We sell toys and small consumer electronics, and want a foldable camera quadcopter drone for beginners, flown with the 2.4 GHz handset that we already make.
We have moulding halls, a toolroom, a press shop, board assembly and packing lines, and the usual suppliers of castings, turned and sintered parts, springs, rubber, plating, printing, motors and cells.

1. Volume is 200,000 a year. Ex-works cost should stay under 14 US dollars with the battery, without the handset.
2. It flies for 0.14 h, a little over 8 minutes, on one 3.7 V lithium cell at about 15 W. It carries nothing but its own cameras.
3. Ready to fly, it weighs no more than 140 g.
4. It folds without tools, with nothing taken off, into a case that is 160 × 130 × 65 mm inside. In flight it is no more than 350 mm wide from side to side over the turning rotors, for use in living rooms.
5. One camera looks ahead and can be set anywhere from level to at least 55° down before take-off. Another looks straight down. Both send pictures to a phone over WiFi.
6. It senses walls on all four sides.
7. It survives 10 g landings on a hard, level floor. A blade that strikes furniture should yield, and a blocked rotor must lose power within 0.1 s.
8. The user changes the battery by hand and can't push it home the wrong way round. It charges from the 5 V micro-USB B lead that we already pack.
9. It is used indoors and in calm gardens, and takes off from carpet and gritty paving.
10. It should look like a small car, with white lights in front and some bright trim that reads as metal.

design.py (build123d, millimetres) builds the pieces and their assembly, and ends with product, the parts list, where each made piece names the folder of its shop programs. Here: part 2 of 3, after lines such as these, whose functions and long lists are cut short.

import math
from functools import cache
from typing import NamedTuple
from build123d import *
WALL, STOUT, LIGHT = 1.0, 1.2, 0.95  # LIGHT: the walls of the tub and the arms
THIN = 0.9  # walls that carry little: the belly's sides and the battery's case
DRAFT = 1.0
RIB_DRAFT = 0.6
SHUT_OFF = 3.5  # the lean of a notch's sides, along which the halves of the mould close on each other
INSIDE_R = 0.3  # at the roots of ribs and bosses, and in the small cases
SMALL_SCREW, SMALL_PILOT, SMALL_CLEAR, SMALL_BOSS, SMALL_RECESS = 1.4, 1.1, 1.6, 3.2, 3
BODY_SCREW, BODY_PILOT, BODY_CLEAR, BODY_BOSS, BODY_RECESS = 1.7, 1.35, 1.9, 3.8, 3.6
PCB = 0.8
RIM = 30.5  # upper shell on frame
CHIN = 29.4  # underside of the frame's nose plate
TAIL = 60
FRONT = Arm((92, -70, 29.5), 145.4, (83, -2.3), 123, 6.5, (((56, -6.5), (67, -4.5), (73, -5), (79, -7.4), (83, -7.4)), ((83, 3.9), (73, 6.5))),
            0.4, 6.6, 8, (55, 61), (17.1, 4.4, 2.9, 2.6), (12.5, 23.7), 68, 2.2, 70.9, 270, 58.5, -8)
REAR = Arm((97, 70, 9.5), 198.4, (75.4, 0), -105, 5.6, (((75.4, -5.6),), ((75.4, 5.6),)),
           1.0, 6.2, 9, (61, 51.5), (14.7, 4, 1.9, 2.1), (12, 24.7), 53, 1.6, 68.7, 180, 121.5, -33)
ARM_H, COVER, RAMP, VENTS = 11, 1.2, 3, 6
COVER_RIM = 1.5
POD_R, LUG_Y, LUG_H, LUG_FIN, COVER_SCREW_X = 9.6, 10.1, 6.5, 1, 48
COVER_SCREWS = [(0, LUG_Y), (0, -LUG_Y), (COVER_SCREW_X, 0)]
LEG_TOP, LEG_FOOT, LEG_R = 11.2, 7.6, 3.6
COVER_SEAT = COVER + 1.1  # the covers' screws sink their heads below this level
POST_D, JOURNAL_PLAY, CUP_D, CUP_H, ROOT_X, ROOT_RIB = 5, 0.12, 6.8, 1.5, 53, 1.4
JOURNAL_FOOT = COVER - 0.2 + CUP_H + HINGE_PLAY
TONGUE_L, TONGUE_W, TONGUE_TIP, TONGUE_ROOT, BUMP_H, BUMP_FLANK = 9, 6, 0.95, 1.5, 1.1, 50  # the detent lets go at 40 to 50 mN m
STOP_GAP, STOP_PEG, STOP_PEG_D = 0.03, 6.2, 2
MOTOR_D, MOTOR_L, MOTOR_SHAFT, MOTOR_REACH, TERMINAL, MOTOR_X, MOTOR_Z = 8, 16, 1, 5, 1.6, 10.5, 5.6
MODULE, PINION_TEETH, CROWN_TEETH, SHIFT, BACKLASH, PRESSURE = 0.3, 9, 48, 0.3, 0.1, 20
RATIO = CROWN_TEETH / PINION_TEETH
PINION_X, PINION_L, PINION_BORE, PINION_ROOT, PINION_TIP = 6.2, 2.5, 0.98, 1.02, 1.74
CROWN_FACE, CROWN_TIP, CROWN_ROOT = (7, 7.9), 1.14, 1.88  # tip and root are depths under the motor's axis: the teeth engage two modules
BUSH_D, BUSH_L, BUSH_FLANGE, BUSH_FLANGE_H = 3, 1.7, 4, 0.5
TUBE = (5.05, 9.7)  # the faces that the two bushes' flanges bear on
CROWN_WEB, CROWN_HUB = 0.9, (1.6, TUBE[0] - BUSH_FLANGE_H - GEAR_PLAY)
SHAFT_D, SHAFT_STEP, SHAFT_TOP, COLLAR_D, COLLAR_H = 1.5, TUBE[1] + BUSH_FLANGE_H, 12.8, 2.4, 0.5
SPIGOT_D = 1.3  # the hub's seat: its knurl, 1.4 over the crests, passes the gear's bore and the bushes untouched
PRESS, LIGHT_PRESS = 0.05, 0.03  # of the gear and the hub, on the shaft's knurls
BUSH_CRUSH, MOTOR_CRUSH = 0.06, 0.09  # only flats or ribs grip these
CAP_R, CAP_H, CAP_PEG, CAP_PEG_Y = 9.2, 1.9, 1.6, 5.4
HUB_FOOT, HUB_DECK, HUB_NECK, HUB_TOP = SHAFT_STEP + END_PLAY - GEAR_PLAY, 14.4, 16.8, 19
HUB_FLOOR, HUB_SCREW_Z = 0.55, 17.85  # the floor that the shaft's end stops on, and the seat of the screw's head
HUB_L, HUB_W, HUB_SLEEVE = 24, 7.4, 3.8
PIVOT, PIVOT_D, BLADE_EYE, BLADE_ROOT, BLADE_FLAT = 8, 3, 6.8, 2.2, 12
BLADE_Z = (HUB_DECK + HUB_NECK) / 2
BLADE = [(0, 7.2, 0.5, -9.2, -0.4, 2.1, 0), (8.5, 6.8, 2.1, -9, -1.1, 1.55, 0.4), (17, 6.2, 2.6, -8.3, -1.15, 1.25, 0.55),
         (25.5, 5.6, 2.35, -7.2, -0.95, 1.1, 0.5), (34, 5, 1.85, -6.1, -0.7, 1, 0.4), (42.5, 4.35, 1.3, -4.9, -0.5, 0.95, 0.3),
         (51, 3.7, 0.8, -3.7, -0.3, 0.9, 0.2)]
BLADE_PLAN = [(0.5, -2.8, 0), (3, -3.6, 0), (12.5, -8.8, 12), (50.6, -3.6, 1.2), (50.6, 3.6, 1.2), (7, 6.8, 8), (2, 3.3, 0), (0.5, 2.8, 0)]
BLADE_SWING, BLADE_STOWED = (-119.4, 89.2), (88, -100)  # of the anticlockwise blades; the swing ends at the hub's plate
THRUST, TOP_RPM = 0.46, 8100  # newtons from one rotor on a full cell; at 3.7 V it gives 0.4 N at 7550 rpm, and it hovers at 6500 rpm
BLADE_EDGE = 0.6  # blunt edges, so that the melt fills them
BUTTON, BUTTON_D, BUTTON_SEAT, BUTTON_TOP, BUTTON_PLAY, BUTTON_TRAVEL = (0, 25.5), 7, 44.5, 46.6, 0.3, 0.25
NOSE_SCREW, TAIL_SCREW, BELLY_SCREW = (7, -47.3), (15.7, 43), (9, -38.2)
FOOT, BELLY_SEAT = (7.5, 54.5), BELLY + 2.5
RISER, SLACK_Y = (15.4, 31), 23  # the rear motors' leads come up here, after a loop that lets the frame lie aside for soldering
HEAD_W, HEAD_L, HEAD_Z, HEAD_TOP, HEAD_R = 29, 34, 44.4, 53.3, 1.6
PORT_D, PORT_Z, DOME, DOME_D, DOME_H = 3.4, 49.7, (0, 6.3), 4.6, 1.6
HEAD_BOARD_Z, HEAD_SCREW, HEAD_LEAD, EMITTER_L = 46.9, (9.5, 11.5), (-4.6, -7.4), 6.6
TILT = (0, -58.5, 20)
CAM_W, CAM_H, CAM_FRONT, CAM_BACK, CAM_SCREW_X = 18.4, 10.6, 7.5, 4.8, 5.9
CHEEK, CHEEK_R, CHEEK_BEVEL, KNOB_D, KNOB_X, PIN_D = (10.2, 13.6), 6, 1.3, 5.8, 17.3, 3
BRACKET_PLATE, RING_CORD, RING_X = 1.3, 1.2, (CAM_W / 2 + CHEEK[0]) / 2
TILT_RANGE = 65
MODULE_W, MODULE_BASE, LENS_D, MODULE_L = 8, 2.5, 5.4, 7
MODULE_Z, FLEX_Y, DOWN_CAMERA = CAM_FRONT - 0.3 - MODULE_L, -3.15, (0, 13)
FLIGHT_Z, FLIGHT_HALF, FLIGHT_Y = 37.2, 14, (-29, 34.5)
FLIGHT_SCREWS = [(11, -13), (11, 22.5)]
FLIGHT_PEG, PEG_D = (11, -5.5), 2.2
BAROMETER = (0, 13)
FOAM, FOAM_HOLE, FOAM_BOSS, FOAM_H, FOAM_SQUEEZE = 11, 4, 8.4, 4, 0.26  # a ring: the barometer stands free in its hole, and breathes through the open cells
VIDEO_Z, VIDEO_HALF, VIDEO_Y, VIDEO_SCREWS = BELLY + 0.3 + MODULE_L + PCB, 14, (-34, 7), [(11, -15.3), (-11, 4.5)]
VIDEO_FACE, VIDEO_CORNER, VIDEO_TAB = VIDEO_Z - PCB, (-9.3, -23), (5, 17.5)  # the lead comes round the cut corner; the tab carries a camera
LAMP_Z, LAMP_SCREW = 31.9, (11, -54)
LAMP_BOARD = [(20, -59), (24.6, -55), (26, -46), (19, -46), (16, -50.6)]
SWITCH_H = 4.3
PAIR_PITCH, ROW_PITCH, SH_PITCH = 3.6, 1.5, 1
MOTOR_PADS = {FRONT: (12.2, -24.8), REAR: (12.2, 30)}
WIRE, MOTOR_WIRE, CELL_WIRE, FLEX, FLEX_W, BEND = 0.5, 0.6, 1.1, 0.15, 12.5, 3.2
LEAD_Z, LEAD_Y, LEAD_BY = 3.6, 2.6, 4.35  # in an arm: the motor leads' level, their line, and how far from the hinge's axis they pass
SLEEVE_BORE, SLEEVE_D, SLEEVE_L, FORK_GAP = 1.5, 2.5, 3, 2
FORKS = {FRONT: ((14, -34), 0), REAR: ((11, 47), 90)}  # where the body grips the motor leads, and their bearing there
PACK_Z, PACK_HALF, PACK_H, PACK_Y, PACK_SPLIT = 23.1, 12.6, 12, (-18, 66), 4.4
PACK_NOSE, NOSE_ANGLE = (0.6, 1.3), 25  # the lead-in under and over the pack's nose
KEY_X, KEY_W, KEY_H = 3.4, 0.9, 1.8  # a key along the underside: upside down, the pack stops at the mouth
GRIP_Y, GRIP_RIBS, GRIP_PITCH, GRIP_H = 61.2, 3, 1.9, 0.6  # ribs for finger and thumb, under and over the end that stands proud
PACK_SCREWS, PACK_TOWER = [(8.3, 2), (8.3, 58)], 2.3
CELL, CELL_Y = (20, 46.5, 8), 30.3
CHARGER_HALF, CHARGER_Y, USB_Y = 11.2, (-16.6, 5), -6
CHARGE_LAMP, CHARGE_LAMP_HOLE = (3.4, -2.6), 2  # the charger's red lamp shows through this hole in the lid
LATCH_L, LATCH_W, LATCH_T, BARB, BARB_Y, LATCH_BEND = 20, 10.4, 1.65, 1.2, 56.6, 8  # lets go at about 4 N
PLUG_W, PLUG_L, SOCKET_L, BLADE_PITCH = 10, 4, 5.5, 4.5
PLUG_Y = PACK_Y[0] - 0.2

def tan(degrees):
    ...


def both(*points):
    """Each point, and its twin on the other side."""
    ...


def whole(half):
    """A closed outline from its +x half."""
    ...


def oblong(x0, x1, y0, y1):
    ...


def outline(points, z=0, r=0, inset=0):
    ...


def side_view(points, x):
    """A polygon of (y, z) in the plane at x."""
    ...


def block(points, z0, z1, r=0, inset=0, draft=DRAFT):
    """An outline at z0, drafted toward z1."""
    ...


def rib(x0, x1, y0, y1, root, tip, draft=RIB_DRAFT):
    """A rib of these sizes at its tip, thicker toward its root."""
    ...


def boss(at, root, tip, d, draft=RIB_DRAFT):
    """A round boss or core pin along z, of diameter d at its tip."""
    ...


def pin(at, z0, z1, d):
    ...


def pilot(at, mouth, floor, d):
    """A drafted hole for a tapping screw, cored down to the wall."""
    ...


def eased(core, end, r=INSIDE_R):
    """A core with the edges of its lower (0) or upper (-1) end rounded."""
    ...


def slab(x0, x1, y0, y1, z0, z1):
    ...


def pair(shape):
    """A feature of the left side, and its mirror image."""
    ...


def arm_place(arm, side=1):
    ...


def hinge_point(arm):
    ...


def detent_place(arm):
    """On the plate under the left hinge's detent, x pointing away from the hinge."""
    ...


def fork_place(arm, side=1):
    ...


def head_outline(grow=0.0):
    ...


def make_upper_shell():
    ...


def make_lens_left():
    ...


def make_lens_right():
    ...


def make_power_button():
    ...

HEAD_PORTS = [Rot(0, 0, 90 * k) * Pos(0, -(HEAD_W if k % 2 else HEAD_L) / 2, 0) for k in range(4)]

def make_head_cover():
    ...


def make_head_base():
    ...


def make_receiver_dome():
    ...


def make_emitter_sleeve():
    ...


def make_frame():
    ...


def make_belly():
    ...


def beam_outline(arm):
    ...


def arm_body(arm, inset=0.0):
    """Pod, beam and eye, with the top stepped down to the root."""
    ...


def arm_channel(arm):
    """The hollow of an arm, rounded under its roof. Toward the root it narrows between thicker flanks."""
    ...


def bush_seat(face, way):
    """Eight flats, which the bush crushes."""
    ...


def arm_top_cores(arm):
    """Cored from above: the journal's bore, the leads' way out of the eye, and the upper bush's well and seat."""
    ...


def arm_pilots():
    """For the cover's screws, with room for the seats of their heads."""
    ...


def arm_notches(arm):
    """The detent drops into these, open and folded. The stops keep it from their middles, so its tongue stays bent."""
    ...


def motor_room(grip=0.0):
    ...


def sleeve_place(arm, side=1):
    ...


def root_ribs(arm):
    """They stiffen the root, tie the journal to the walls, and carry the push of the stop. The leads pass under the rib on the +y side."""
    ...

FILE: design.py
def arm_left(arm):
    roof, inner = ARM_H - WALL / 2, arm.half - WALL / 2 - 0.2
    first, pitch, apart, vent = arm.vents
    lid = arm.root - WALL / 2
    room = arm_body(arm, WALL / 2)
    way_in = slab(MOTOR_X, MOTOR_X + MOTOR_L, (MOTOR_CRUSH - MOTOR_D) / 2, (MOTOR_D - MOTOR_CRUSH) / 2, 0, MOTOR_Z)
    saddles = [rib(s - 0.45, s + 0.45, -inner, inner, roof, MOTOR_Z - 1.2) - motor_room(MOTOR_CRUSH / 2) - way_in for s in arm.saddles]
    bulkhead = rib(MOTOR_X - 1.1, MOTOR_X - 0.1, -inner, inner, roof, MOTOR_Z + 1.8)
    with BuildPart() as link:
        add([arm_body(arm), *[boss(p, COVER, LUG_H, SMALL_BOSS + 0.1, DRAFT) for p in COVER_SCREWS[:2]]])
        add([rib(-LUG_FIN / 2, LUG_FIN / 2, y - LUG_FIN, y + LUG_FIN, LUG_H - 0.2, ARM_H - 0.5) for y in (POD_R, -POD_R)])
        add(arm_channel(arm), mode=Mode.SUBTRACT)
        # bearing tube, motor seat, screw boss and journal
        add([boss((0, 0), roof, TUBE[0], BUSH_D + 2), boss((0, 0), roof, TUBE[1] - WALL, BUSH_FLANGE + 2.5),
             *[s for feature in (*saddles, bulkhead, *root_ribs(arm)) for s in (feature & room).solids()],
             boss(COVER_SCREWS[2], roof, COVER, SMALL_BOSS), boss(arm.hinge, lid, JOURNAL_FOOT, POST_D + 2.3)])
        add([*arm_top_cores(arm), *arm_pilots(), bush_seat(TUBE[0], 1), pin((0, 0), *TUBE, SHAFT_D + 0.7)], mode=Mode.SUBTRACT)
        add(arm_notches(arm), mode=Mode.SUBTRACT)
        with BuildSketch(Plane.XY.offset(ARM_H - WALL - 0.01)):
            with Locations((first + pitch * (VENTS - 1) / 2, 0)):
                with GridLocations(pitch, 2 * apart, VENTS, 2):
                    Circle(vent / 2)
            with Locations((0, CAP_PEG_Y), (0, -CAP_PEG_Y)):
                Circle(CAP_PEG / 2 + 0.04)
        extrude(amount=2, mode=Mode.SUBTRACT)
    return link.part


@cache
def make_front_arm_left():
    return arm_left(FRONT)


@cache
def make_rear_arm_left():
    return arm_left(REAR)


def make_front_arm_right():
    with BuildPart() as link:
        mirror(make_front_arm_left(), Plane.XZ)
    return link.part


def make_rear_arm_right():
    with BuildPart() as link:
        mirror(make_rear_arm_left(), Plane.XZ)
    return link.part


def leg(inset=0.0):
    length = FRONT.rotor[2]
    draft = math.degrees(math.atan((LEG_TOP - LEG_FOOT) / 2 / length))
    square = oblong(-LEG_TOP / 2, LEG_TOP / 2, -LEG_TOP / 2, LEG_TOP / 2)
    body = block(square, COVER if inset else 0, inset - length, LEG_R, inset - COVER * tan(draft) * bool(inset), draft)
    return body if inset else body.fillet(0.7, body.edges().group_by(Axis.Z)[0])


def cup(inset=0.0):
    """Under the rear rotor shaft."""
    return boss((0, 0), COVER if inset else 0, inset * COVER / WALL - 1, 6.8 - 2 * inset * COVER / WALL, 5)


def cover_plan(arm, inset=0.0):
    with BuildSketch() as plate:
        Polygon(*beam_outline(arm), align=None)
        Rectangle(2 * arm.cover_end, 30, mode=Mode.INTERSECT)
        Circle(POD_R)
        if inset:
            offset(amount=-inset, kind=Kind.INTERSECTION)
    return plate.sketch.face()


def cover_recesses(arm):
    """The long front covers have a thinner web inside the rim that the arm's walls stand on."""
    return [Pos(0, 0, LIGHT) * Solid.extrude(cover_plan(arm, COVER_RIM), (0, 0, COVER))] if arm is FRONT else []


def cover_wells():
    """For the heads of its screws."""
    return [pin(p, 0, COVER, SMALL_RECESS) for p in COVER_SCREWS]


def arm_cover(arm, foot):
    inner, root = arm.half - LIGHT - 0.15, LIGHT - 0.2
    with BuildPart() as cover:
        extrude(cover_plan(arm), COVER, dir=(0, 0, 1))
        for recess in cover_recesses(arm):
            add(recess, mode=Mode.SUBTRACT)
        # seats for the screws' heads
        seats = [boss(p, root, COVER_SEAT, SMALL_RECESS + 2 * WALL) for p in COVER_SCREWS]
        add([*[seat & pin((0, 0), 0, COVER_SEAT, 2 * POD_R) for seat in seats[:2]], seats[2]])
        add([pin(p, COVER, COVER_SEAT, SMALL_BOSS + 0.5) for p in COVER_SCREWS[:2]])
        add([*cover_wells(), *[pin(p, 0, COVER_SEAT, SMALL_CLEAR) for p in COVER_SCREWS]], mode=Mode.SUBTRACT)
        add(foot())
        add(foot(WALL), mode=Mode.SUBTRACT)
        # saddles under the motor, its end stop and the locating lips
        add([rib(s - STOUT / 2, s + STOUT / 2, -3.8, 3.8, root, MOTOR_Z - 2.8) - motor_room(0.02) for s in arm.saddles])
        add(rib(MOTOR_X + MOTOR_L + 0.05, MOTOR_X + MOTOR_L + 0.05 + STOUT, -2.5, 2.5, root, COVER + 2))
        add([slab(40, 46, s * inner, s * (inner - STOUT), root, COVER + 0.9) for s in (1, -1)])
        with BuildSketch():
            with Locations((18.3, 0), (35, 0)):  # vents
                with GridLocations(4.6, 3.8, 2, 2):
                    SlotOverall(3.2, 1.8)
        extrude(amount=COVER, mode=Mode.SUBTRACT)
    return cover.part


@cache
def make_front_cover_left():
    return arm_cover(FRONT, leg)


def make_front_cover_right():
    with BuildPart() as cover:
        mirror(make_front_cover_left(), Plane.XZ)
    return cover.part


def make_rear_cover():
    """Toward the root it steps up between the arm's walls."""
    half = REAR.half - REAR.flank - 0.3
    with BuildPart() as cover:
        add(arm_cover(REAR, cup))
        extrude(outline(oblong(REAR.cover_end - 1.5, REAR.brace - 4, -half, half), COVER, 0.5), COVER_SEAT - COVER)
    return cover.part


def make_pod_cap():
    with BuildPart() as cap:
        with BuildSketch(Plane.XZ):
            with BuildLine():
                Polyline((CAP_R - 1.5, CAP_H), (CAP_R - 2.2, STOUT), (4.6, STOUT), (3.2, CAP_H), (HUB_SLEEVE / 2 + 0.4, CAP_H),
                         (HUB_SLEEVE / 2 + 0.35, 0), (CAP_R, 0), (CAP_R - 0.02, 0.5))
                RadiusArc((CAP_R - 0.02, 0.5), (CAP_R - 1.5, CAP_H), -1.55)
            make_face()
        revolve(axis=Axis.Z)
        with BuildSketch():
            for k in range(4):
                SlotArc(Edge.make_circle(5.8, start_angle=90 * k + 28, end_angle=90 * k + 62), 1.7)
        extrude(amount=CAP_H, mode=Mode.SUBTRACT)
        add([pin((0, y), 0.2, -1.6, CAP_PEG) for y in (CAP_PEG_Y, -CAP_PEG_Y)])
    return cap.part


# ---- Rotor drive
PITCH_R = MODULE * PINION_TEETH / 2
BASE_R = PITCH_R * math.cos(math.radians(PRESSURE))


def pinion_half_angle(r):
    """Half of a pinion tooth's angle at the radius r, in radians."""
    involute = lambda a: math.tan(a) - a
    thickness = MODULE * (math.pi / 2 + 2 * SHIFT * tan(PRESSURE))
    return thickness / 2 / PITCH_R + involute(math.radians(PRESSURE)) - involute(math.acos(min(BASE_R / r, 1)))


def make_pinion():
    radii = [BASE_R + (PINION_TIP - BASE_R) * t for t in (0, 0.3, 0.65, 1)]
    flanks = [[(r * math.cos(pinion_half_angle(r)), s * r * math.sin(pinion_half_angle(r))) for r in radii] for s in (1, -1)]
    with BuildSketch() as tooth:
        with BuildLine():
            for flank in flanks:
                Spline(*flank)
            Line(flanks[0][-1], flanks[1][-1])
            Polyline(flanks[0][0], (0, 0), flanks[1][0])
        make_face()
    with BuildPart() as pinion:
        with BuildSketch():
            Circle(PINION_ROOT)
            with PolarLocations(0, PINION_TEETH):
                add(tooth.sketch)
            Circle(PINION_BORE / 2, mode=Mode.SUBTRACT)
        extrude(amount=PINION_L)
    return pinion.part


def crown_tooth(r):
    """A crown tooth's section at the radius r: the rack that rolls on the pinion there."""
    rolling = r / RATIO
    slope = math.tan(math.acos(BASE_R / rolling))
    middle = math.pi * r / CROWN_TEETH - rolling * pinion_half_angle(rolling) - BACKLASH / 2
    tip, root = ((middle + (depth - rolling) * slope, MOTOR_Z - depth) for depth in (CROWN_TIP, CROWN_ROOT + 0.02))
    return side_view([(-root[0], root[1]), root, tip, (-tip[0], tip[1])], r)


def make_crown_gear():
    top = MOTOR_Z - CROWN_ROOT
    tooth = Solid.make_loft([crown_tooth(r).outer_wire() for r in CROWN_FACE], ruled=True)
    with BuildPart() as gear:
        with BuildSketch(Plane.XY.offset(top - CROWN_WEB)):
            Circle(CROWN_FACE[1] + 0.1)
            with PolarLocations(4.4, 6):
                Circle(1.2, mode=Mode.SUBTRACT)
        extrude(amount=CROWN_WEB)
        add(pin((0, 0), *CROWN_HUB, 3.8))
        with PolarLocations(0, CROWN_TEETH, 180 / CROWN_TEETH):
            add(tooth)
        add(pin((0, 0), *CROWN_HUB, SHAFT_D - PRESS), mode=Mode.SUBTRACT)
    return gear.part


def shaft_profile():
    collar, r, spigot, foot = COLLAR_D / 2, SHAFT_D / 2, SPIGOT_D / 2, CROWN_HUB[0]
    return [(0, foot - COLLAR_H), (collar - 0.15, foot - COLLAR_H), (collar, foot - COLLAR_H + 0.15), (collar, foot), (r, foot),
            (r, SHAFT_STEP), (spigot, SHAFT_STEP + 0.2), (spigot, SHAFT_TOP - 0.2), (spigot - 0.1, SHAFT_TOP), (0, SHAFT_TOP)]


def make_rotor_shaft():
    with BuildPart() as shaft:
        with BuildSketch(Plane.XZ):
            Polygon(*shaft_profile(), align=None)
        revolve(axis=Axis.Z)
    return shaft.part


def make_bush():
    with BuildPart() as bush:
        add([pin((0, 0), 0, BUSH_FLANGE_H, BUSH_FLANGE), pin((0, 0), -BUSH_L, 0, BUSH_D)])
        chamfer(bush.edges().group_by(Axis.Z)[0], 0.2)
        add(pin((0, 0), -BUSH_L, BUSH_FLANGE_H, SHAFT_D + 0.04), mode=Mode.SUBTRACT)
    return bush.part


def make_motor():
    with BuildPart() as can:
        add(pin((0, 0), -MOTOR_L, 0, MOTOR_D))
        fillet(can.edges().group_by(Axis.Z)[-1], 0.4)
        add(pin((0, 0), 0, 0.5, 3))
        add([pin((0, 0), -MOTOR_L, 0.4 - MOTOR_L, MOTOR_D - 1), pin((0, 0), 2 - MOTOR_L, 0.5, MOTOR_SHAFT + 0.06)], mode=Mode.SUBTRACT)
        add([pin((0, y), 0.5 - MOTOR_L, -0.3 - MOTOR_L, 0.7) for y in (-TERMINAL, TERMINAL)])
    return can.part


def make_motor_shaft():
    with BuildPart() as shaft:
        add(pin((0, 0), 2.05 - MOTOR_L, MOTOR_REACH, MOTOR_SHAFT))
        chamfer(shaft.edges().group_by(Axis.Z)[-1], 0.1)
    return shaft.part


def make_lead_sleeve():
    with BuildPart() as sleeve:
        with BuildSketch(Plane.YZ):
            Circle(SLEEVE_D / 2)
            Circle(SLEEVE_BORE / 2, mode=Mode.SUBTRACT)
        extrude(amount=SLEEVE_L / 2, both=True)
    return sleeve.part


# ---- Rotor
def hub_post_cores():
    return [boss(p, HUB_DECK - 2, HUB_NECK, 1.1) for p in both((PIVOT, 0))]


def hub_pilot():
    return pin((0, 0), SHAFT_TOP + HUB_FLOOR, HUB_NECK, SMALL_PILOT)


def hub_plate_sockets():
    """For the hub's posts, and a pocket beside each."""
    pockets = pair(block(oblong(2.6, PIVOT - 2.6, -2.5, 2.5), HUB_NECK - 1, HUB_NECK + 1.15, 0.6))
    return [*pockets, *[pin(p, HUB_NECK - 1, HUB_NECK + 1.05, PIVOT_D + 0.1) for p in both((PIVOT, 0))]]


def make_hub():
    with BuildPart() as hub:
        with BuildSketch(Plane.XY.offset(HUB_DECK - WALL)):
            SlotOverall(HUB_L - 1, HUB_W - 0.4)
        extrude(amount=WALL)
        add([boss((0, 0), HUB_DECK - 0.5, HUB_FOOT, HUB_SLEEVE - 0.1), boss((0, 0), HUB_DECK - 0.5, HUB_NECK, HUB_SLEEVE)])
        add([pin(p, HUB_DECK - 0.5, HUB_NECK + 1, PIVOT_D) for p in both((PIVOT, 0))])
        chamfer(hub.edges().group_by(Axis.Z)[-1], 0.3)
        bore = SPIGOT_D - LIGHT_PRESS
        add([pin((0, 0), HUB_FOOT, SHAFT_TOP, bore), boss((0, 0), HUB_FOOT, HUB_FOOT + 0.3, bore, 35)], mode=Mode.SUBTRACT)
        add([hub_pilot(), *hub_post_cores()], mode=Mode.SUBTRACT)
    return hub.part


def make_hub_plate():
    with BuildPart() as plate:
        with BuildSketch(Plane.XY.offset(HUB_NECK)):
            RectangleRounded(HUB_L, HUB_W, 3.1)
        extrude(amount=HUB_TOP - HUB_NECK, taper=2)
        fillet(plate.edges().group_by(Axis.Z)[-1], 0.4)
        with Locations((0, 0, HUB_TOP)):
            CounterBoreHole(SMALL_CLEAR / 2, 1.55, HUB_TOP - HUB_SCREW_Z)
        add(hub_plate_sockets(), mode=Mode.SUBTRACT)
        add([pin(p, HUB_TOP - 0.15, HUB_TOP, 1.6) for p in both((PIVOT, 0))], mode=Mode.SUBTRACT)
    return plate.part


def blade_curve(station, lift):
    """From leading to trailing edge: the back (lift 1), the camber line (0) or the face (-1)."""
    x, y0, z0, y1, z1, thick, camber = station
    edge = lift * BLADE_EDGE / 2
    crown = 0.6 * z0 + 0.4 * z1 + 2 * camber + lift * thick - edge
    return Edge.make_bezier((x, y0, z0 + edge), (x, 0.6 * y0 + 0.4 * y1, crown), (x, y1, z1 + edge))


def blade_section(station):
    back, face = blade_curve(station, 1), blade_curve(station, -1)
    return Wire([back, Edge.make_line(back @ 1, face @ 1), face, Edge.make_line(face @ 0, back @ 0)])


@cache
def make_blade_ccw():
    with BuildPart() as blade:
        add(Solid.make_loft([blade_section(station) for station in BLADE]))
        with BuildSketch() as planform:
            Polygon(*[(x, y) for x, y, _ in BLADE_PLAN], align=None)
            for x, y, r in BLADE_PLAN:
                if r:
                    fillet(planform.vertices().sort_by_distance((x, y, 0))[0], r)
        extrude(amount=5, both=True, mode=Mode.INTERSECT)
        add([pin((0, 0), s * BLADE_ROOT / 2, s * 4, BLADE_FLAT) for s in (1, -1)], mode=Mode.SUBTRACT)  # room for the hub's plates
        Cylinder(BLADE_EYE / 2, BLADE_ROOT)
        Cylinder(PIVOT_D / 2 + 0.1, 2 * BLADE_ROOT, mode=Mode.SUBTRACT)
    return blade.part


def make_blade_cw():
    with BuildPart() as blade:
        mirror(make_blade_ccw(), Plane.XZ)
    return blade.part


# ---- Camera. The housing's halves are drawn with the lens along +z and the top toward +y.
CAM_OUTLINE = oblong(-CAM_W / 2, CAM_W / 2, -CAM_H / 2, CAM_H / 2)
CAM_SCREWS = both((CAM_SCREW_X, 0))
STOP_RIB = (-4.9, CAM_H / 2 + STOP_GAP)  # the corner of the bracket's stop, from the tilt axis in y and z
STOP_RIDGE = -STOP_RIB[0] * math.sin(math.radians(TILT_RANGE)) + STOP_RIB[1] * math.cos(math.radians(TILT_RANGE)) - STOP_GAP


def camera_body(depth, inset=0.0):
    body = block(CAM_OUTLINE, 0, depth - math.copysign(inset, depth), 2, inset, RIB_DRAFT)
    end = -1 if depth > 0 else 0
    return eased(body, end) if inset else body.chamfer(0.5, None, body.edges().group_by(Axis.Z)[end])


def trunnion_seats():
    return pair(Solid.make_cylinder(PIN_D / 2 + 0.08, 3, Plane((CAM_W / 2 - 1.7, 0, 0), z_dir=(1, 0, 0))))


def camera_posts(root):
    """The screws' posts, which also flank the module."""
    inner, neck, wall = MODULE_W / 2 + 0.15, CAM_W / 2 - 1.8, CAM_W / 2 - 0.6
    half = [(inner, 1.7), (neck - 0.9, 1.7), (neck, 1), (wall, 1)]
    return pair(block([(x, -y) for x, y in half] + half[::-1], 0, root, draft=-RIB_DRAFT))


def make_camera_front():
    with BuildPart() as front:
        add(camera_body(CAM_FRONT))
        add(camera_body(CAM_FRONT - 0.2, STOUT), mode=Mode.SUBTRACT)
        add(camera_posts(CAM_FRONT - 0.6))
        add(pair(rib(LENS_D / 2 + 0.75, MODULE_W / 2 + 0.4, -1.5, 1.5, CAM_FRONT - 0.6, MODULE_Z + MODULE_BASE)))  # the module's seat
        add([*trunnion_seats(), *[pilot(p, -0.1, CAM_FRONT - 1.4, SMALL_PILOT) for p in CAM_SCREWS],
             pin((0, 0), 0, CAM_FRONT, LENS_D + 0.2)], mode=Mode.SUBTRACT)
        extrude(outline(CAM_OUTLINE, CAM_FRONT - 0.2, 2.2, 1.3), 1, mode=Mode.SUBTRACT)
    return front.part


def make_camera_back():
    with BuildPart() as back:
        add(camera_body(-CAM_BACK))
        add(camera_body(-CAM_BACK, STOUT), mode=Mode.SUBTRACT)
        add(camera_posts(0.6 - CAM_BACK))
        add(pair(rib(1.6, 1.6 + STOUT, -2, 2, 0.6 - CAM_BACK, MODULE_Z + 0.04)))  # press the module on to its seat
        add(block(oblong(-6, 6, CAM_H / 2 - 0.6, STOP_RIDGE), 0, 0.6 - CAM_BACK, draft=RIB_DRAFT))  # ends the tilt
        add([*trunnion_seats(), *[pin(p, -CAM_BACK, 0, SMALL_CLEAR) for p in CAM_SCREWS],
             slab(-FLEX_W / 2 - 0.2, FLEX_W / 2 + 0.2, FLEX_Y - 0.55, FLEX_Y + 0.55, -CAM_BACK, STOUT + INSIDE_R - CAM_BACK)], mode=Mode.SUBTRACT)
    return back.part


def bracket_prongs():
    """The cores that come down through the plate to form the tops of the pins."""
    prong = rib(CAM_W / 2 - 1.8, CHEEK[1], TILT[1] - PIN_D / 2 - 0.1, TILT[1] + PIN_D / 2 + 0.1, CHIN + 1, TILT[2], SHUT_OFF)
    return pair(prong.split(Plane((CHEEK[0] + 0.2, *TILT[1:]), z_dir=(-1, 0, tan(RIB_DRAFT)))).solid())


def bracket_pockets():
    """They core the cheeks out, from the hidden side."""
    return pair(rib(CHEEK[0] + 1.35, CHEEK[1] - 1.1, TILT[1] - CHEEK_R + 1.8, TILT[1] + CHEEK_R - 1.8, CHIN + 1, TILT[2] + 2.8))


def bracket_knob():
    _, y, z = TILT
    with BuildPart() as knob:
        with BuildSketch(Plane.YZ.offset(CHEEK[1] - 0.5)):
            with Locations((y, z)):
                Circle(KNOB_D / 2 + 0.1)
        extrude(amount=KNOB_X - CHEEK[1] + 0.5, taper=2)
        fillet(knob.edges().group_by(Axis.X)[-1], 0.4)
    return knob.part


def bracket_hollow():
    return Solid.make_cone(1.7, 1.55, KNOB_X - CHEEK[0] - 0.9, Plane((KNOB_X + 0.5, *TILT[1:]), z_dir=(-1, 0, 0)))


def make_camera_bracket():
    _, y, z = TILT
    under = CHIN - BRACKET_PLATE
    with BuildSketch(Plane.YZ.offset(CHEEK[0] - 0.2)) as cheek:
        with Locations((y, z)):
            Circle(CHEEK_R)
        Polygon((y - CHEEK_R, z), (y + CHEEK_R, z), (y + CHEEK_R + 0.2, CHIN), (y - CHEEK_R - 0.2, CHIN), align=None)
    with BuildPart() as side:
        extrude(cheek.sketch, CHEEK[1] - CHEEK[0] + 0.2)
        chamfer([e for e in side.faces().sort_by(Axis.X)[-1].edges() if e.center().Z < CHIN - 0.1], CHEEK_BEVEL)
        split(bisect_by=Plane((CHEEK[0], 0, z), z_dir=(1, 0, tan(DRAFT))))
        add(bracket_knob())
    with BuildPart() as bracket:
        extrude(outline(oblong(-CHEEK[0] - 0.6, CHEEK[0] + 0.6, y - CHEEK_R - 0.2, NOSE_SCREW[1] + 3), under, 1), BRACKET_PLATE)
        add(pair(side.part))
        add([*bracket_prongs(), *bracket_pockets(), *pair(bracket_hollow()), *[pin(p, under, CHIN, BODY_CLEAR) for p in both(NOSE_SCREW)]],
            mode=Mode.SUBTRACT)
        add(pair(Solid.make_cylinder(PIN_D / 2, CHEEK[0] - CAM_W / 2 + 2.1, Plane((CAM_W / 2 - 1.6, y, z), z_dir=(1, 0, 0)))))
        add(rib(-6, 6, y + STOP_RIB[0] - STOUT, y + STOP_RIB[0], under + 0.2, z + STOP_RIB[1]))
    return bracket.part


def make_friction_ring():
    """An O-ring on each pin, squeezed between cheek and housing, keeps the tilt."""
    with BuildPart() as ring:
        Torus((PIN_D + RING_CORD) / 2, RING_CORD / 2)
    return ring.part


def make_camera_module():
    with BuildPart() as camera:
        add([slab(-MODULE_W / 2, MODULE_W / 2, -MODULE_W / 2, MODULE_W / 2, 0, MODULE_BASE), pin((0, 0), 0, MODULE_L - 1.5, LENS_D + 1.2),
             pin((0, 0), 0, MODULE_L, LENS_D)])
        add(boss((0, 0), MODULE_L + 0.1, MODULE_L - 0.7, 2.6, 50), mode=Mode.SUBTRACT)
        with Locations((0, 0, MODULE_L - 1.9)):
            Sphere(1.7)
    return camera.part


# ---- Battery pack
PACK_OUTLINE = oblong(-PACK_HALF, PACK_HALF, *PACK_Y)
CHARGER_TOP = PACK_TOWER + PCB


def pack_half(z, inset=0.0):
    half = block(PACK_OUTLINE, PACK_SPLIT, z + math.copysign(inset, PACK_SPLIT - z), 1.8, inset)
    way = math.copysign(1, PACK_SPLIT - z)
    nose = Plane((0, PACK_Y[0], z + way * PACK_NOSE[bool(z)]), z_dir=(0, tan(NOSE_ANGLE), way)).offset(inset)
    return (eased(half, -1 if z else 0) if inset else half).split(nose)


def grip_ribs(half, root, tip):
    return [block(oblong(-half, half, y - 0.4, y + 0.4), tip, root, draft=-10) for y in (GRIP_Y + k * GRIP_PITCH for k in range(GRIP_RIBS))]


def usb_mouth():
    """For a micro-USB B socket, 7.5 x 2.5."""
    return slab(PACK_HALF - 1.6, PACK_HALF + 0.5, USB_Y - 4.1, USB_Y + 4.1, CHARGER_TOP - 0.1, CHARGER_TOP + 3)


def pack_recesses():
    return [boss(p, -1, PACK_TOWER - WALL, SMALL_RECESS) for p in both(*PACK_SCREWS)]


def make_pack_tray():
    with BuildPart() as tray:
        add([pack_half(0), *grip_ribs(PACK_HALF - 3, 0.2, -GRIP_H)])
        add(rib(KEY_X - KEY_W / 2, KEY_X + KEY_W / 2, PACK_Y[0] + 0.2, GRIP_Y - 1.5, 0.8, -KEY_H))
        add([pack_half(0, THIN), usb_mouth()], mode=Mode.SUBTRACT)
        # shields the cell under the latch, and stops the latch
        end, drop = PACK_Y[1] - 0.1, LATCH_L * tan(LATCH_BEND)
        add(rib(-LATCH_W / 2 - 0.7, LATCH_W / 2 + 0.7, end - STOUT, end, 0.5, PACK_H - LATCH_T - drop - 0.02))
        add([boss(p, 0.5, PACK_TOWER, 4.9) for p in both(*PACK_SCREWS)])
        add(pair(rib(7, 8, CHARGER_Y[0] - 0.6, CHARGER_Y[0] + 3, 0.5, PACK_TOWER)))
        add([*pack_recesses(), *[pin(p, 0, PACK_TOWER, SMALL_CLEAR) for p in both(*PACK_SCREWS)]], mode=Mode.SUBTRACT)
    return tray.part


def lid_notches():
    """Open toward the rim: the connector's mouth, the USB mouth, and the room under the latch's end."""
    half = LATCH_W / 2 + 1
    return [rib(-PLUG_W / 2 - 0.1, PLUG_W / 2 + 0.1, PACK_Y[0] - 0.5, PACK_Y[0] + 1.6, PACK_SPLIT - 1, CHARGER_TOP + 5.2, SHUT_OFF), usb_mouth(),
            rib(-half, half, PACK_Y[1] - 1.6, PACK_Y[1] + 1, PACK_SPLIT - 1, PACK_H - THIN, SHUT_OFF)]


def make_pack_lid():
    end, half = PACK_Y[1], LATCH_W / 2
    with BuildPart() as lid:
        add(pack_half(PACK_H))
        add([pack_half(PACK_H, THIN), *lid_notches()], mode=Mode.SUBTRACT)
        add(pin(CHARGE_LAMP, PACK_H - THIN, PACK_H, CHARGE_LAMP_HOLE), mode=Mode.SUBTRACT)
        for (x, y), tip in zip(PACK_SCREWS, (CHARGER_TOP, PACK_TOWER)):
            add([boss(p, PACK_H - 0.5, tip, SMALL_BOSS) for p in both((x, y))])
            add([pin(p, 0, tip + 5, SMALL_PILOT) for p in both((x, y))], mode=Mode.SUBTRACT)
        # the latch: a tongue with a barb, which catches behind the upper shell's tail, and a thumb pad
        add(pair(slab(half, half + 1, end - LATCH_L, end + 1, PACK_H - WALL - 0.01, PACK_H + 1)), mode=Mode.SUBTRACT)
        add(slab(-half, half, end - LATCH_L - 1, end, PACK_H - LATCH_T, PACK_H - 0.5))
        add(rib(0.6 - PACK_HALF, PACK_HALF - 0.6, end - LATCH_L - 4, end - LATCH_L - 0.1, PACK_H - 0.5, PACK_H - LATCH_T))  # ties its root to the walls
        extrude(side_view([(BARB_Y - 3.5, PACK_H - 0.1), (BARB_Y, PACK_H - 0.1), (BARB_Y, PACK_H + BARB), (BARB_Y - 0.5, PACK_H + BARB)], -half),
                LATCH_W, dir=(1, 0, 0))
        add(grip_ribs(half - 0.3, PACK_H - 0.2, PACK_H + GRIP_H))
    return lid.part


def make_cell():
    with BuildPart() as cell:
        Box(*CELL, align=(Align.CENTER, Align.CENTER, Align.MIN))
        fillet(cell.edges().filter_by(Axis.Y), 1.5)
    return cell.part


def make_pack_socket():
    with BuildPart() as socket:
        add(slab(-PLUG_W / 2, PLUG_W / 2, 0, SOCKET_L, 0, 5))
        add([slab(x - 0.25, x + 0.25, 0, 4.8, 1.3, 4.2) for x, _ in both((BLADE_PITCH / 2, 0))], mode=Mode.SUBTRACT)
    return socket.part


def make_pack_plug():
    drop = FLIGHT_Z - PACK_Z - CHARGER_TOP
    with BuildPart() as plug:
        add(slab(-PLUG_W / 2, PLUG_W / 2, -PLUG_L, 0, 0.5 - drop, 0))
        add([slab(x - 0.25, x + 0.25, 0, 6, 1.6 - drop, 3.9 - drop) for x, _ in both((BLADE_PITCH / 2, 0))])
    return plug.part


# ---- Boards and their parts
FLIGHT_OUTLINE = oblong(-FLIGHT_HALF, FLIGHT_HALF, *FLIGHT_Y)
VIDEO_OUTLINE = [(VIDEO_CORNER[0], VIDEO_Y[0]), (VIDEO_HALF, VIDEO_Y[0]), *whole([(VIDEO_HALF, VIDEO_Y[1]), (VIDEO_TAB[0], VIDEO_Y[1]), VIDEO_TAB]),
                 (-VIDEO_HALF, VIDEO_CORNER[1]), VIDEO_CORNER]
HEAD_OUTLINE = head_outline(-1.6)
CHARGER_OUTLINE = oblong(-CHARGER_HALF, CHARGER_HALF, *CHARGER_Y)
FLIGHT_HOLES = [*[(p, SMALL_CLEAR) for p in both(*FLIGHT_SCREWS)], *[(p, PEG_D + 0.3) for p in both(FLIGHT_PEG)]]
VIDEO_HOLES, HEAD_HOLES, LAMP_HOLES, CHARGER_HOLES = ([(p, SMALL_CLEAR) for p in spots] for spots in (
    VIDEO_SCREWS, both(HEAD_SCREW), both(LAMP_SCREW), both(PACK_SCREWS[0])))
BOARD_R = 1


def board(points, holes):
    with BuildPart() as pcb:
        extrude(outline(points, 0, BOARD_R), PCB, dir=(0, 0, 1))
        add([pin(at, 0, PCB, d) for at, d in holes], mode=Mode.SUBTRACT)
    return pcb.part


def make_flight_board():
    return board(FLIGHT_OUTLINE, FLIGHT_HOLES)


def make_video_board():
    return board(VIDEO_OUTLINE, VIDEO_HOLES)


def make_head_board():
    return board(HEAD_OUTLINE, HEAD_HOLES)


def make_lamp_board():
    return board(whole(LAMP_BOARD), LAMP_HOLES)


def make_charger_board():
    return board(CHARGER_OUTLINE, CHARGER_HOLES)


def make_barometer_foam():
    with BuildPart() as foam:
        with BuildSketch():
            Circle(FOAM / 2)
            Circle(FOAM_HOLE / 2, mode=Mode.SUBTRACT)
        extrude(amount=FOAM_H)
    return foam.part


def make_switch():
    with BuildPart() as switch:
        add([slab(-3, 3, -3, 3, 0, 3.5), *[slab(-4.5, 4.5, y - 0.35, y + 0.35, 0, 0.3) for y in (-2.25, 2.25)]])
        add(pin((0, 0), 2.7 - BUTTON_TRAVEL, 3.5, 3.6), mode=Mode.SUBTRACT)
    return switch.part


def make_switch_plunger():
    with BuildPart() as plunger:
        add(pin((0, 0), 2.7, SWITCH_H, 3.5))
        chamfer(plunger.edges().group_by(Axis.Z)[-1], 0.15)
    return plunger.part


def tapping_screw(d, length):
    head, high = 1.9 * d, 0.83 * d
    with BuildPart() as screw:
        with BuildSketch(Plane.XZ):
            Polygon((0, -length), (0.15, -length), (d / 2, 0.8 * d - length), (d / 2, 0), (head / 2, 0),
                    (head / 2, 0.48 * d), (0.66 * d, high), (0, high), align=None)
        revolve(axis=Axis.Z)
        with BuildSketch(Plane.XY.offset(high)):
            Rectangle(d, 0.25 * d)
            Rectangle(0.25 * d, d)
        extrude(amount=-0.5 * d, mode=Mode.SUBTRACT)
    return screw.part

# ---- Places
CORNERS = [("left front", FRONT, 1), ("right front", FRONT, -1), ("left rear", REAR, 1), ("right rear", REAR, -1)]
ARM_PLACES = [arm_place(arm, side) for _, arm, side in CORNERS]
ROTOR_PLACES = [Pos(side * arm.rotor[0], *arm.rotor[1:]) * Rot(0, 0, side * arm.pose) for _, arm, side in CORNERS]
CLOCKWISE = (0, 3)  # which corners turn clockwise, seen from above
BLADE_PLACES = [[rotor * Rot(0, 0, turn) * Pos(PIVOT, 0, BLADE_Z) for turn in (0, 180)] for rotor in ROTOR_PLACES]
MOTOR_PLACE = Pos(MOTOR_X, 0, MOTOR_Z) * Rot(0, -90, 0)
PINION_PLACE = Pos(PINION_X, 0, MOTOR_Z) * Rot(0, 90, 0)
SLEEVE_PLACES = [(arm_place(arm, side) * sleeve_place(arm, side), fork_place(arm, side)) for _, arm, side in CORNERS]
CAMERA_PLACE = Pos(*TILT) * Rot(90, 0, 0)
PACK_PLACE = Pos(0, 0, PACK_Z)
VIDEO_PLACE = Pos(0, 0, VIDEO_Z) * Rot(0, 180, 0)


def handed(turns, k):
    """Two turns of an anticlockwise rotor's blades, as they are at corner k."""
    return [-turn for turn in reversed(turns)] if k in CLOCKWISE else list(turns)


def stowed(k):
    """Before an arm is folded, its hub is turned across it and both blades are laid back toward the hinge."""
    corner, arm, side = CORNERS[k]
    return {f"{corner} rotor": side * arm.stow} | {f"{corner} blade {b + 1}": turn for b, turn in enumerate(handed(BLADE_STOWED, k))}


def folded(k):
    corner, arm, side = CORNERS[k]
    return {f"{corner} arm": side * arm.fold}


def upward(x, y, z):
    """A screw that is driven from below."""
    return Pos(x, y, z) * Rot(180, 0, 0)


if __name__ == "__main__":
    rear_cover, pod_cap, bush = make_rear_cover(), make_pod_cap(), make_bush()
    motor, motor_shaft, pinion, crown_gear, rotor_shaft = make_motor(), make_motor_shaft(), make_pinion(), make_crown_gear(), make_rotor_shaft()
    hub, hub_plate, blade_cw, blade_ccw, camera_module = make_hub(), make_hub_plate(), make_blade_cw(), make_blade_ccw(), make_camera_module()
    short_screw, pack_screw, long_screw = (tapping_screw(SMALL_SCREW, length) for length in (4, 5, 8))
    body_screw, friction_ring, lead_sleeve, emitter_sleeve = tapping_screw(BODY_SCREW, 6), make_friction_ring(), make_lead_sleeve(), make_emitter_sleeve()
    assembly = Compound(children=[
        Pos() * make_upper_shell(),  # Upper shell-1
        Pos() * make_frame(),  # Frame-1
        Pos() * make_belly(),  # Belly-1
        Pos() * make_lens_left(),  # Lens left-1
        Pos() * make_lens_right(),  # Lens right-1
        Pos(*BUTTON) * make_power_button(),  # Power button-1
        Pos() * make_head_cover(),  # Head cover-1
        Pos() * make_head_base(),  # Head base-1
        Pos(*DOME, HEAD_TOP) * make_receiver_dome(),  # Receiver dome-1
        Pos(0, 0, HEAD_BOARD_Z) * make_head_board(),  # Head board-1
        *[port * Pos(0, 0.25, PORT_Z) * emitter_sleeve for port in HEAD_PORTS],  # Emitter sleeve
        Pos(0, 0, FLIGHT_Z) * make_flight_board(),  # Flight board-1
        Pos(*BUTTON, FLIGHT_Z + PCB) * make_switch(),  # Switch-1
        Pos(*BUTTON, FLIGHT_Z + PCB) * make_switch_plunger(),  # Switch plunger-1
        Pos(0, PLUG_Y, FLIGHT_Z) * make_pack_plug(),  # Pack plug-1
        Pos(*BAROMETER, FLIGHT_Z + PCB) * make_barometer_foam(),  # Barometer foam-1
        Pos(0, 0, LAMP_Z) * make_lamp_board(),  # Lamp board-1
        VIDEO_PLACE * make_video_board(),  # Video board-1
        Pos() * make_camera_bracket(),  # Camera bracket-1
        *[Pos(*p) * Rot(0, 90, 0) * friction_ring for p in both((RING_X, *TILT[1:]))],  # Friction ring
        CAMERA_PLACE * make_camera_front(),  # Camera front-1
        CAMERA_PLACE * make_camera_back(),  # Camera back-1
        CAMERA_PLACE * Pos(0, 0, MODULE_Z) * camera_module,  # Camera module-1
        upward(*DOWN_CAMERA, VIDEO_FACE) * camera_module,  # Camera module-2
        PACK_PLACE * make_pack_tray(),  # Pack tray-1
        PACK_PLACE * make_pack_lid(),  # Pack lid-1
        PACK_PLACE * Pos(0, CELL_Y, THIN) * make_cell(),  # Cell-1
        PACK_PLACE * Pos(0, 0, PACK_TOWER) * make_charger_board(),  # Charger board-1
        PACK_PLACE * Pos(0, CHARGER_Y[0], CHARGER_TOP) * make_pack_socket(),  # Pack socket-1
        ARM_PLACES[0] * make_front_arm_left(),  # Front arm left-1
        ARM_PLACES[1] * make_front_arm_right(),  # Front arm right-1
        ARM_PLACES[2] * make_rear_arm_left(),  # Rear arm left-1
        ARM_PLACES[3] * make_rear_arm_right(),  # Rear arm right-1
        ARM_PLACES[0] * make_front_cover_left(),  # Front cover left-1
        ARM_PLACES[1] * make_front_cover_right(),  # Front cover right-1
        *[place * rear_cover for place in ARM_PLACES[2:]],  # Rear cover
        *[place * Pos(0, 0, ARM_H) * pod_cap for place in ARM_PLACES],  # Pod cap
        *[place * seat * bush for place in ARM_PLACES for seat in (Pos(0, 0, TUBE[1]), upward(0, 0, TUBE[0]))],  # Bush
        *[place * MOTOR_PLACE * motor for place in ARM_PLACES],  # Motor
        *[place * MOTOR_PLACE * motor_shaft for place in ARM_PLACES],  # Motor shaft
        *[place * PINION_PLACE * pinion for place in ARM_PLACES],  # Pinion
        *[place * lead_sleeve for places in SLEEVE_PLACES for place in places],  # Lead sleeve
        *[place * crown_gear for place in ARM_PLACES],  # Crown gear
        *[place * rotor_shaft for place in ARM_PLACES],  # Rotor shaft
        *[place * hub for place in ROTOR_PLACES],  # Hub
        *[place * hub_plate for place in ROTOR_PLACES],  # Hub plate
        *[place * blade_cw for k in CLOCKWISE for place in BLADE_PLACES[k]],  # Blade CW
        *[place * blade_ccw for k in (1, 2) for place in BLADE_PLACES[k]],  # Blade CCW
        *[place * upward(*p, COVER) * short_screw for place in ARM_PLACES for p in COVER_SCREWS],  # Short screw
        *[place * Pos(0, 0, HUB_SCREW_Z) * short_screw for place in ROTOR_PLACES],  # Short screw
        *[upward(*p, FLIGHT_Z) * short_screw for p in both(*FLIGHT_SCREWS)],  # Short screw
        *[upward(*p, LAMP_Z) * short_screw for p in both(LAMP_SCREW)],  # Short screw
        *[VIDEO_PLACE * Pos(*p, PCB) * short_screw for p in VIDEO_SCREWS],  # Short screw
        *[PACK_PLACE * upward(*p, PACK_TOWER - WALL) * pack_screw for p in both(*PACK_SCREWS)],  # Pack screw
        *[upward(*p, HEAD_Z - WALL) * long_screw for p in both(HEAD_SCREW)],  # Long screw
        *[CAMERA_PLACE * upward(*p, -CAM_BACK) * long_screw for p in CAM_SCREWS],  # Long screw
        *[upward(*p, arm.rotor[2] + COVER - 0.2 + CUP_H - WALL) * body_screw for arm in (FRONT, REAR) for p in both(hinge_point(arm))],  # Body screw
        *[upward(*p, z) * body_screw for at, z in ((TAIL_SCREW, RIM - WALL), (NOSE_SCREW, CHIN - BRACKET_PLATE), (BELLY_SCREW, BELLY_SEAT - WALL))
          for p in both(at)],  # Body screw
    ])

    def seen(place, *point):
        return list((place * Pos(*point)).position)

    def along(place, *way):
        return list((place * Pos(*way)).position - place.position)

    def copies(piece, first, count):
        return [f"{piece}-{n}" for n in range(first, first + count)]

    def put(names, way, travel):
        return {"put": names if isinstance(names, list) else [names], "from": way, "travel": travel}

    def made(name, material, finish):
        return {name: {"folder": name.lower().replace(" ", "_"), "material": material, "finish": finish}}

    def lead(d, colour, *runs):
        """A cable through runs of (body, corners), bent round each corner at BEND diameters."""
        through = []
        for body, corners in runs:
            spots = [Vector(*corner) for corner in corners]
            ways = [(b - a).normalized() for a, b in zip(spots, spots[1:])]
            stations = [(spots[0], ways[0])]
            for spot, before, after in zip(spots[1:], ways, ways[1:]):
                cut = max(BEND * d * tan(before.get_angle(after) / 2), d)
                stations += [(spot - before * cut, before), (spot + after * cut, after)]
            through += [[body, list(spot), list(way)] for spot, way in [*stations, (spots[-1], ways[-1])]]
        return {"d": d, "finish": f"{colour} plastic", "through": through}

    def motor_lead(k, s):
        """Down the arm, past the journal and out of the eye, then in a slack bight to the body's fork, and on to the flight board.
        A sleeve grips the pair on each side of the hinge. s: which of the two."""
        corner, arm, side = CORNERS[k]
        (x, y), (u, v), ((fx, fy), _), apart = arm.hinge, MOTOR_PADS[arm], FORKS[arm], s * (MOTOR_WIRE + 0.04) / 2
        end, pad, level, grip = MOTOR_X + MOTOR_L + 0.3, v + s * PAIR_PITCH / 2, arm.rotor[2] + LEAD_Z, SLEEVE_L / 2 + 1
        channel = [(end, s * TERMINAL, MOTOR_Z), (end + 4, s * TERMINAL, MOTOR_Z),
                   *[(along, LEAD_Y + apart, LEAD_Z) for along in (COVER_SCREW_X - 6, arm.brace + grip)]]
        eye = [(x + dx, y + LEAD_BY, LEAD_Z + apart) for dx in (-1.3, 5.6)]
        if arm is FRONT:
            channel.append((x - 4.6, y + 3, LEAD_Z + apart))
            inside = [(13.6, -23.4, level + apart), (13.6, -27.5, level + apart), (fx + 7, -29, level + apart), (fx + 7, fy - apart, level),
                      (fx - 5.8, fy - apart, level), (fx - 5.8, pad, level - apart), (u, pad, level - apart), (u, pad, FLIGHT_Z)]
        else:
            under, pad = FLIGHT_Z - 0.35, v - s * PAIR_PITCH / 2
            inside = [(16, 42.6, level + apart), (16, fy + 6, level + apart), (fx - apart, fy + 6, level), (fx - apart, fy - 7, level),
                      (fx - 1, SLACK_Y, level + apart), (RISER[0], SLACK_Y, level + apart), (RISER[0], RISER[1] - s, level + apart),
                      (RISER[0], RISER[1] - s, RIM), (RISER[0], pad, under), (u, pad, under)]
        colour = (("white", "black") if k in CLOCKWISE else ("red", "blue"))[pad > v]  # the plus lead takes the front hole, which is VBAT
        return lead(MOTOR_WIRE, colour, (f"{corner} arm", [seen(ARM_PLACES[k], px, side * py, pz) for px, py, pz in channel + eye]),
                    ("frame", [(side * px, py, pz) for px, py, pz in inside]))

    UP, DOWN = [0, 0, 1], [0, 0, -1]
    GREY, BLACK = "#b2b3b5 plastic", "#303032 plastic"
    MOTOR = "coreless motor 8 x 16, shaft 1, 3.7 V, 65000 rpm, 0.35 ohm"
    SWITCH = "tactile switch 6 x 6 x 4.3, surface mount, 1.6 N"
    pieces = {}
    for name in ("Upper shell", "Frame", "Belly", "Power button", "Head cover", "Head base", "Pack tray", "Pack lid", "Front arm left",
                 "Front arm right", "Rear arm left", "Rear arm right", "Front cover left", "Front cover right", "Rear cover"):
        pieces |= made(name, "ABS", GREY)
    for name in ("Camera bracket", "Camera front", "Camera back", "Hub plate"):
        pieces |= made(name, "ABS", BLACK)
    for name in ("Lens left", "Lens right", "Receiver dome"):
        pieces |= made(name, "PC", "clear")
    for name, mask in (("Flight board", "green"), ("Video board", "green"), ("Head board", "black"), ("Lamp board", "white"), ("Charger board", "green")):
        pieces |= made(name, "FR4", mask)
    pieces |= made("Blade CW", "PP", BLACK) | made("Blade CCW", "PP", BLACK) | made("Pod cap", "ABS", "chrome")
    pieces |= made("Hub", "PA6", BLACK) | made("Crown gear", "acetal (POM)", "white plastic")
    pieces |= made("Rotor shaft", "stainless steel 304", "stainless steel") | made("Barometer foam", "foam", "black foam")
    pieces |= {
        "Bush": {"bought": "flanged sintered bush 1.5 x 3 x 2.2, flange 4 x 0.5", "material": "sintered bronze", "finish": "bronze", "grams": 0.1},
        "Pinion": {"bought": "brass pinion, module 0.3, 9 teeth, 2.5 long, bore 0.98 for a 1 mm motor shaft",
                   "material": "brass", "finish": "brass", "grams": 0.11},
        "Lead sleeve": {"bought": "silicone sleeve 1.5 x 2.5, 3 long", "material": "silicone", "finish": "black rubber", "grams": 0.01},
        "Emitter sleeve": {"bought": "black silicone sleeve 3.1 x 3.6, 4 long, opaque to infrared", "material": "silicone",
                           "finish": "black rubber", "grams": 0.012},
        "Motor": {"bought": MOTOR, "material": "steel, nickel plated", "finish": "nickel", "grams": 3.7},
        "Motor shaft": {"bought": MOTOR, "material": "stainless steel", "finish": "steel", "grams": 0.15},
        "Camera module": {"bought": "CMOS camera module 8 x 8, 1080p, with JPEG encoder, lens and 24-way flex",
                          "material": "plastic and glass", "finish": "black plastic", "grams": 0.5},
        "Cell": {"bought": "lithium polymer pouch cell 802045, 3.7 V, 600 mAh, 25 C, with protection board and 10 k thermistor, B 3435",
                 "material": "foil pouch, lithium polymer", "finish": "silver foil", "grams": 15.2},
        "Pack plug": {"bought": "battery blade header, 2 poles, 10 A", "material": "pa6 and brass", "finish": "black plastic", "grams": 0.7},
        "Pack socket": {"bought": "battery blade socket, 2 poles, 10 A", "material": "pa6 and bronze", "finish": "black plastic", "grams": 0.5},
        "Switch": {"bought": SWITCH, "material": "pa6", "finish": "black plastic", "grams": 0.25},
        "Switch plunger": {"bought": SWITCH, "material": "pom", "finish": "grey plastic", "grams": 0.025},
        "Friction ring": {"bought": "ORING 3x1.2"},
        "Short screw": {"bought": "TAPPING 1.4x4"}, "Pack screw": {"bought": "TAPPING 1.4x5"},
        "Long screw": {"bought": "TAPPING 1.4x8"}, "Body screw": {"bought": "TAPPING 1.7x6"}}

    bodies = {"frame": ["Frame-1", "Upper shell-1", "Belly-1"],
              "camera": ["Camera front-1", "Camera back-1", "Camera module-1", *copies("Long screw", 3, 2)],
              "pack": ["Pack tray-1", "Pack lid-1", "Cell-1", "Charger board-1", "Pack socket-1", *copies("Pack screw", 1, 4)],
              "button": ["Power button-1"], "plunger": ["Switch plunger-1"]}
    joins = [["Lens left-1", "Upper shell-1", "glue"], ["Lens right-1", "Upper shell-1", "glue"], ["Receiver dome-1", "Head cover-1", "glue"],
             ["Barometer foam-1", "Flight board-1", "glue"], ["Camera module-1", "Camera front-1", "glue"],
             ["Camera module-2", "Video board-1", "glue"],
             *[[sleeve, "Head cover-1", "clamp"] for sleeve in copies("Emitter sleeve", 1, 4)],  # the screwed base pinches them in the ports
             ["Cell-1", "Pack tray-1", "glue"],  # thin foam tape on one face
             ["Switch-1", "Flight board-1", "solder"], ["Pack plug-1", "Flight board-1", "solder"], ["Pack socket-1", "Charger board-1", "solder"]]
    joints = [
        {"name": "tilt", "type": "hinge", "on": "frame", "moves": "camera", "at": TILT, "axis": [1, 0, 0], "range": [0, TILT_RANGE],
         "holds_by": ["Friction ring-1", "Camera front-1"]},
        {"name": "pack", "type": "slide", "on": "frame", "moves": "pack", "at": [0, TAIL, PACK_Z], "axis": [0, 1, 0], "range": [0, PACK_Y[1] - PACK_Y[0]],
         "comes_out": True, "after": {"latch": LATCH_BEND}, "holds_by": ["latch", "Upper shell-1"]},
        # the button lies loose on the switch, whose own dome spring brings both back
        {"name": "power", "type": "slide", "on": "frame", "moves": "button", "at": [*BUTTON, BUTTON_TOP], "axis": DOWN,
         "range": [-BUTTON_PLAY, BUTTON_TRAVEL], "holds_by": ["Switch-1", "Switch plunger-1"]},
        {"name": "switch", "type": "slide", "on": "frame", "moves": "plunger", "at": [*BUTTON, FLIGHT_Z + PCB + SWITCH_H], "axis": DOWN,
         "range": [0, BUTTON_TRAVEL]}]
    stops = [{"joint": "tilt", "at": 0, "between": ["Camera front-1", "Camera bracket-1"]},
             {"joint": "tilt", "at": TILT_RANGE, "between": ["Camera back-1", "Camera bracket-1"]},
             {"joint": "pack", "at": 0, "between": ["Pack tray-1", "Frame-1"]},
             {"joint": "power", "at": -BUTTON_PLAY, "between": ["Power button-1", "Upper shell-1"]},
             {"joint": "power", "at": BUTTON_TRAVEL, "between": ["Power button-1", "Switch plunger-1"]},
             {"joint": "switch", "at": BUTTON_TRAVEL, "between": ["Switch plunger-1", "Switch-1"]}]
    latch_root = PACK_Y[1] - LATCH_L
    limbs = [{"name": "latch", "of": "Pack lid-1", "at": [0, latch_root, PACK_Z + PACK_H - LATCH_T / 2], "axis": [-1, 0, 0], "range": [0, LATCH_BEND],
              "box": [[-LATCH_W / 2 - 0.5, latch_root, PACK_H - LATCH_T - 0.5], [LATCH_W / 2 + 0.5, PACK_Y[1] + 2, PACK_H + BARB + 0.5]]}]
    couples, drives, arm_steps = [], [], []
    followers = [{"joint": "switch", "between": ["Switch plunger-1", "Power button-1"], "toward": -1}]
    for k, ((corner, arm, side), place) in enumerate(zip(CORNERS, ARM_PLACES)):
        n, front, hand = k + 1, arm is FRONT, "left" if side > 0 else "right"
        end = "Front" if front else "Rear"
        link = f"{end} arm {hand}-1"
        cover, seat = (f"Front cover {hand}-1", "Frame-1") if front else (f"Rear cover-{k - 1}", "Belly-1")
        blades = copies("Blade CW" if k in CLOCKWISE else "Blade CCW", 1 if front else 3, 2)
        bushes, screws, hub_screw = copies("Bush", 2 * k + 1, 2), copies("Short screw", 3 * k + 1, 3), f"Short screw-{13 + k}"
        arm_sleeve, body_sleeve = copies("Lead sleeve", 2 * k + 1, 2)
        fold, rotor, motor_joint, detent = (f"{corner} {word}" for word in ("arm", "rotor", "motor", "detent"))
        bodies[fold] = [link, cover, f"Pod cap-{n}", f"Motor-{n}", arm_sleeve, *bushes, *screws]
        bodies[rotor] = [f"Hub-{n}", f"Hub plate-{n}", f"Rotor shaft-{n}", f"Crown gear-{n}", hub_screw]
        bodies[motor_joint] = [f"Motor shaft-{n}", f"Pinion-{n}"]
        joins += [*[[b, link, "press"] for b in bushes], [f"Pod cap-{n}", link, "glue"],
                  [f"Motor-{n}", link, "press"],  # pressed into two half rings, which the screwed cover closes
                  # the forks' jaws are stiff and 0.5 closer than the sleeves, which give
                  [arm_sleeve, link, "clamp"], [body_sleeve, "Upper shell-1" if front else "Frame-1", "clamp"],
                  [f"Pinion-{n}", f"Motor shaft-{n}", "press"], [f"Crown gear-{n}", f"Rotor shaft-{n}", "press"], [f"Hub-{n}", f"Rotor shaft-{n}", "press"]]
        before = stowed(k) | (stowed(k + 2) | folded(k + 2) if front else {})  # the rear arms fold first, under the open front arms
        x, y = hinge_point(arm)
        joints += [{"name": fold, "type": "hinge", "on": "frame", "moves": fold, "at": [side * x, y, arm.rotor[2]], "axis": UP,
                    "range": sorted([0, side * arm.fold]), "after": before, "holds_by": [detent, link]},
                   {"name": rotor, "type": "hinge", "on": fold, "moves": rotor, "at": seen(place, 0, 0, ARM_H), "axis": UP},
                   {"name": motor_joint, "type": "hinge", "on": fold, "moves": motor_joint,
                    "at": seen(place, MOTOR_X, 0, MOTOR_Z), "axis": along(place, 1, 0, 0)}]
        for b, (blade, pivot) in enumerate(zip(blades, BLADE_PLACES[k])):
            bodies[f"{corner} blade {b + 1}"] = [blade]
            joints.append({"name": f"{corner} blade {b + 1}", "type": "hinge", "on": rotor, "moves": f"{corner} blade {b + 1}",
                           "at": list(pivot.position), "axis": UP, "range": handed(BLADE_SWING, k), "holds_by": "load"})
        stops += [{"joint": fold, "at": at, "between": [link, "Upper shell-1" if front else "Belly-1"]} for at in (0, side * arm.fold)]
        tongue = detent_place(arm)
        corners = [seen(tongue, *p) for p in ((-1.5, -TONGUE_W / 2 - 0.5, -2), (TONGUE_L, TONGUE_W / 2 + 0.5, BUMP_H + 0.3))]
        corners = [(side * p[0], *p[1:]) for p in corners]
        root, axis = seen(tongue, TONGUE_L, 0, -0.55), along(tongue, 0, -1, 0)
        limbs.append({"name": detent, "of": seat, "box": [[min(v) for v in zip(*corners)], [max(v) for v in zip(*corners)]],
                      "at": [side * root[0], *root[1:]], "axis": [axis[0], side * axis[1], 0], "range": [0, 6.5]})
        followers.append({"joint": detent, "between": [detent, link], "toward": -1})
        couples.append({"follows": motor_joint, "drive": rotor, "ratio": RATIO, "between": [f"Pinion-{n}", f"Crown gear-{n}"]})
        drives.append({"joint": rotor, "by": [f"Motor-{n}", f"Motor shaft-{n}"], "rated": 0.003, "peak": 0.0044, "speed": 6 * TOP_RPM, "brake": False})
        arm_steps.append({"group": fold, "steps": [
            {"put": [link]}, put(bushes[0], UP, 6), put(bushes[1], DOWN, 8),
            {"group": motor_joint, "steps": [{"put": [f"Motor-{n}", f"Motor shaft-{n}"]}, put(f"Pinion-{n}", along(place, -1, 0, 0), 6)]},
            put([f"@{motor_joint}", arm_sleeve], DOWN, 12),
            {"group": f"{corner} gear", "steps": [{"put": [f"Rotor shaft-{n}"]}, put(f"Crown gear-{n}", UP, 14)]},
            put(f"@{corner} gear", DOWN, 15), put(f"Pod cap-{n}", UP, 5),
            put(f"Hub-{n}", UP, 6),  # pressed home while the pod is open, with the shaft's collar on an anvil
            put(cover, DOWN, 6), put(screws, DOWN, 6), put(blades, UP, 8), put(f"Hub plate-{n}", UP, 4), put(hub_screw, UP, 6)]})
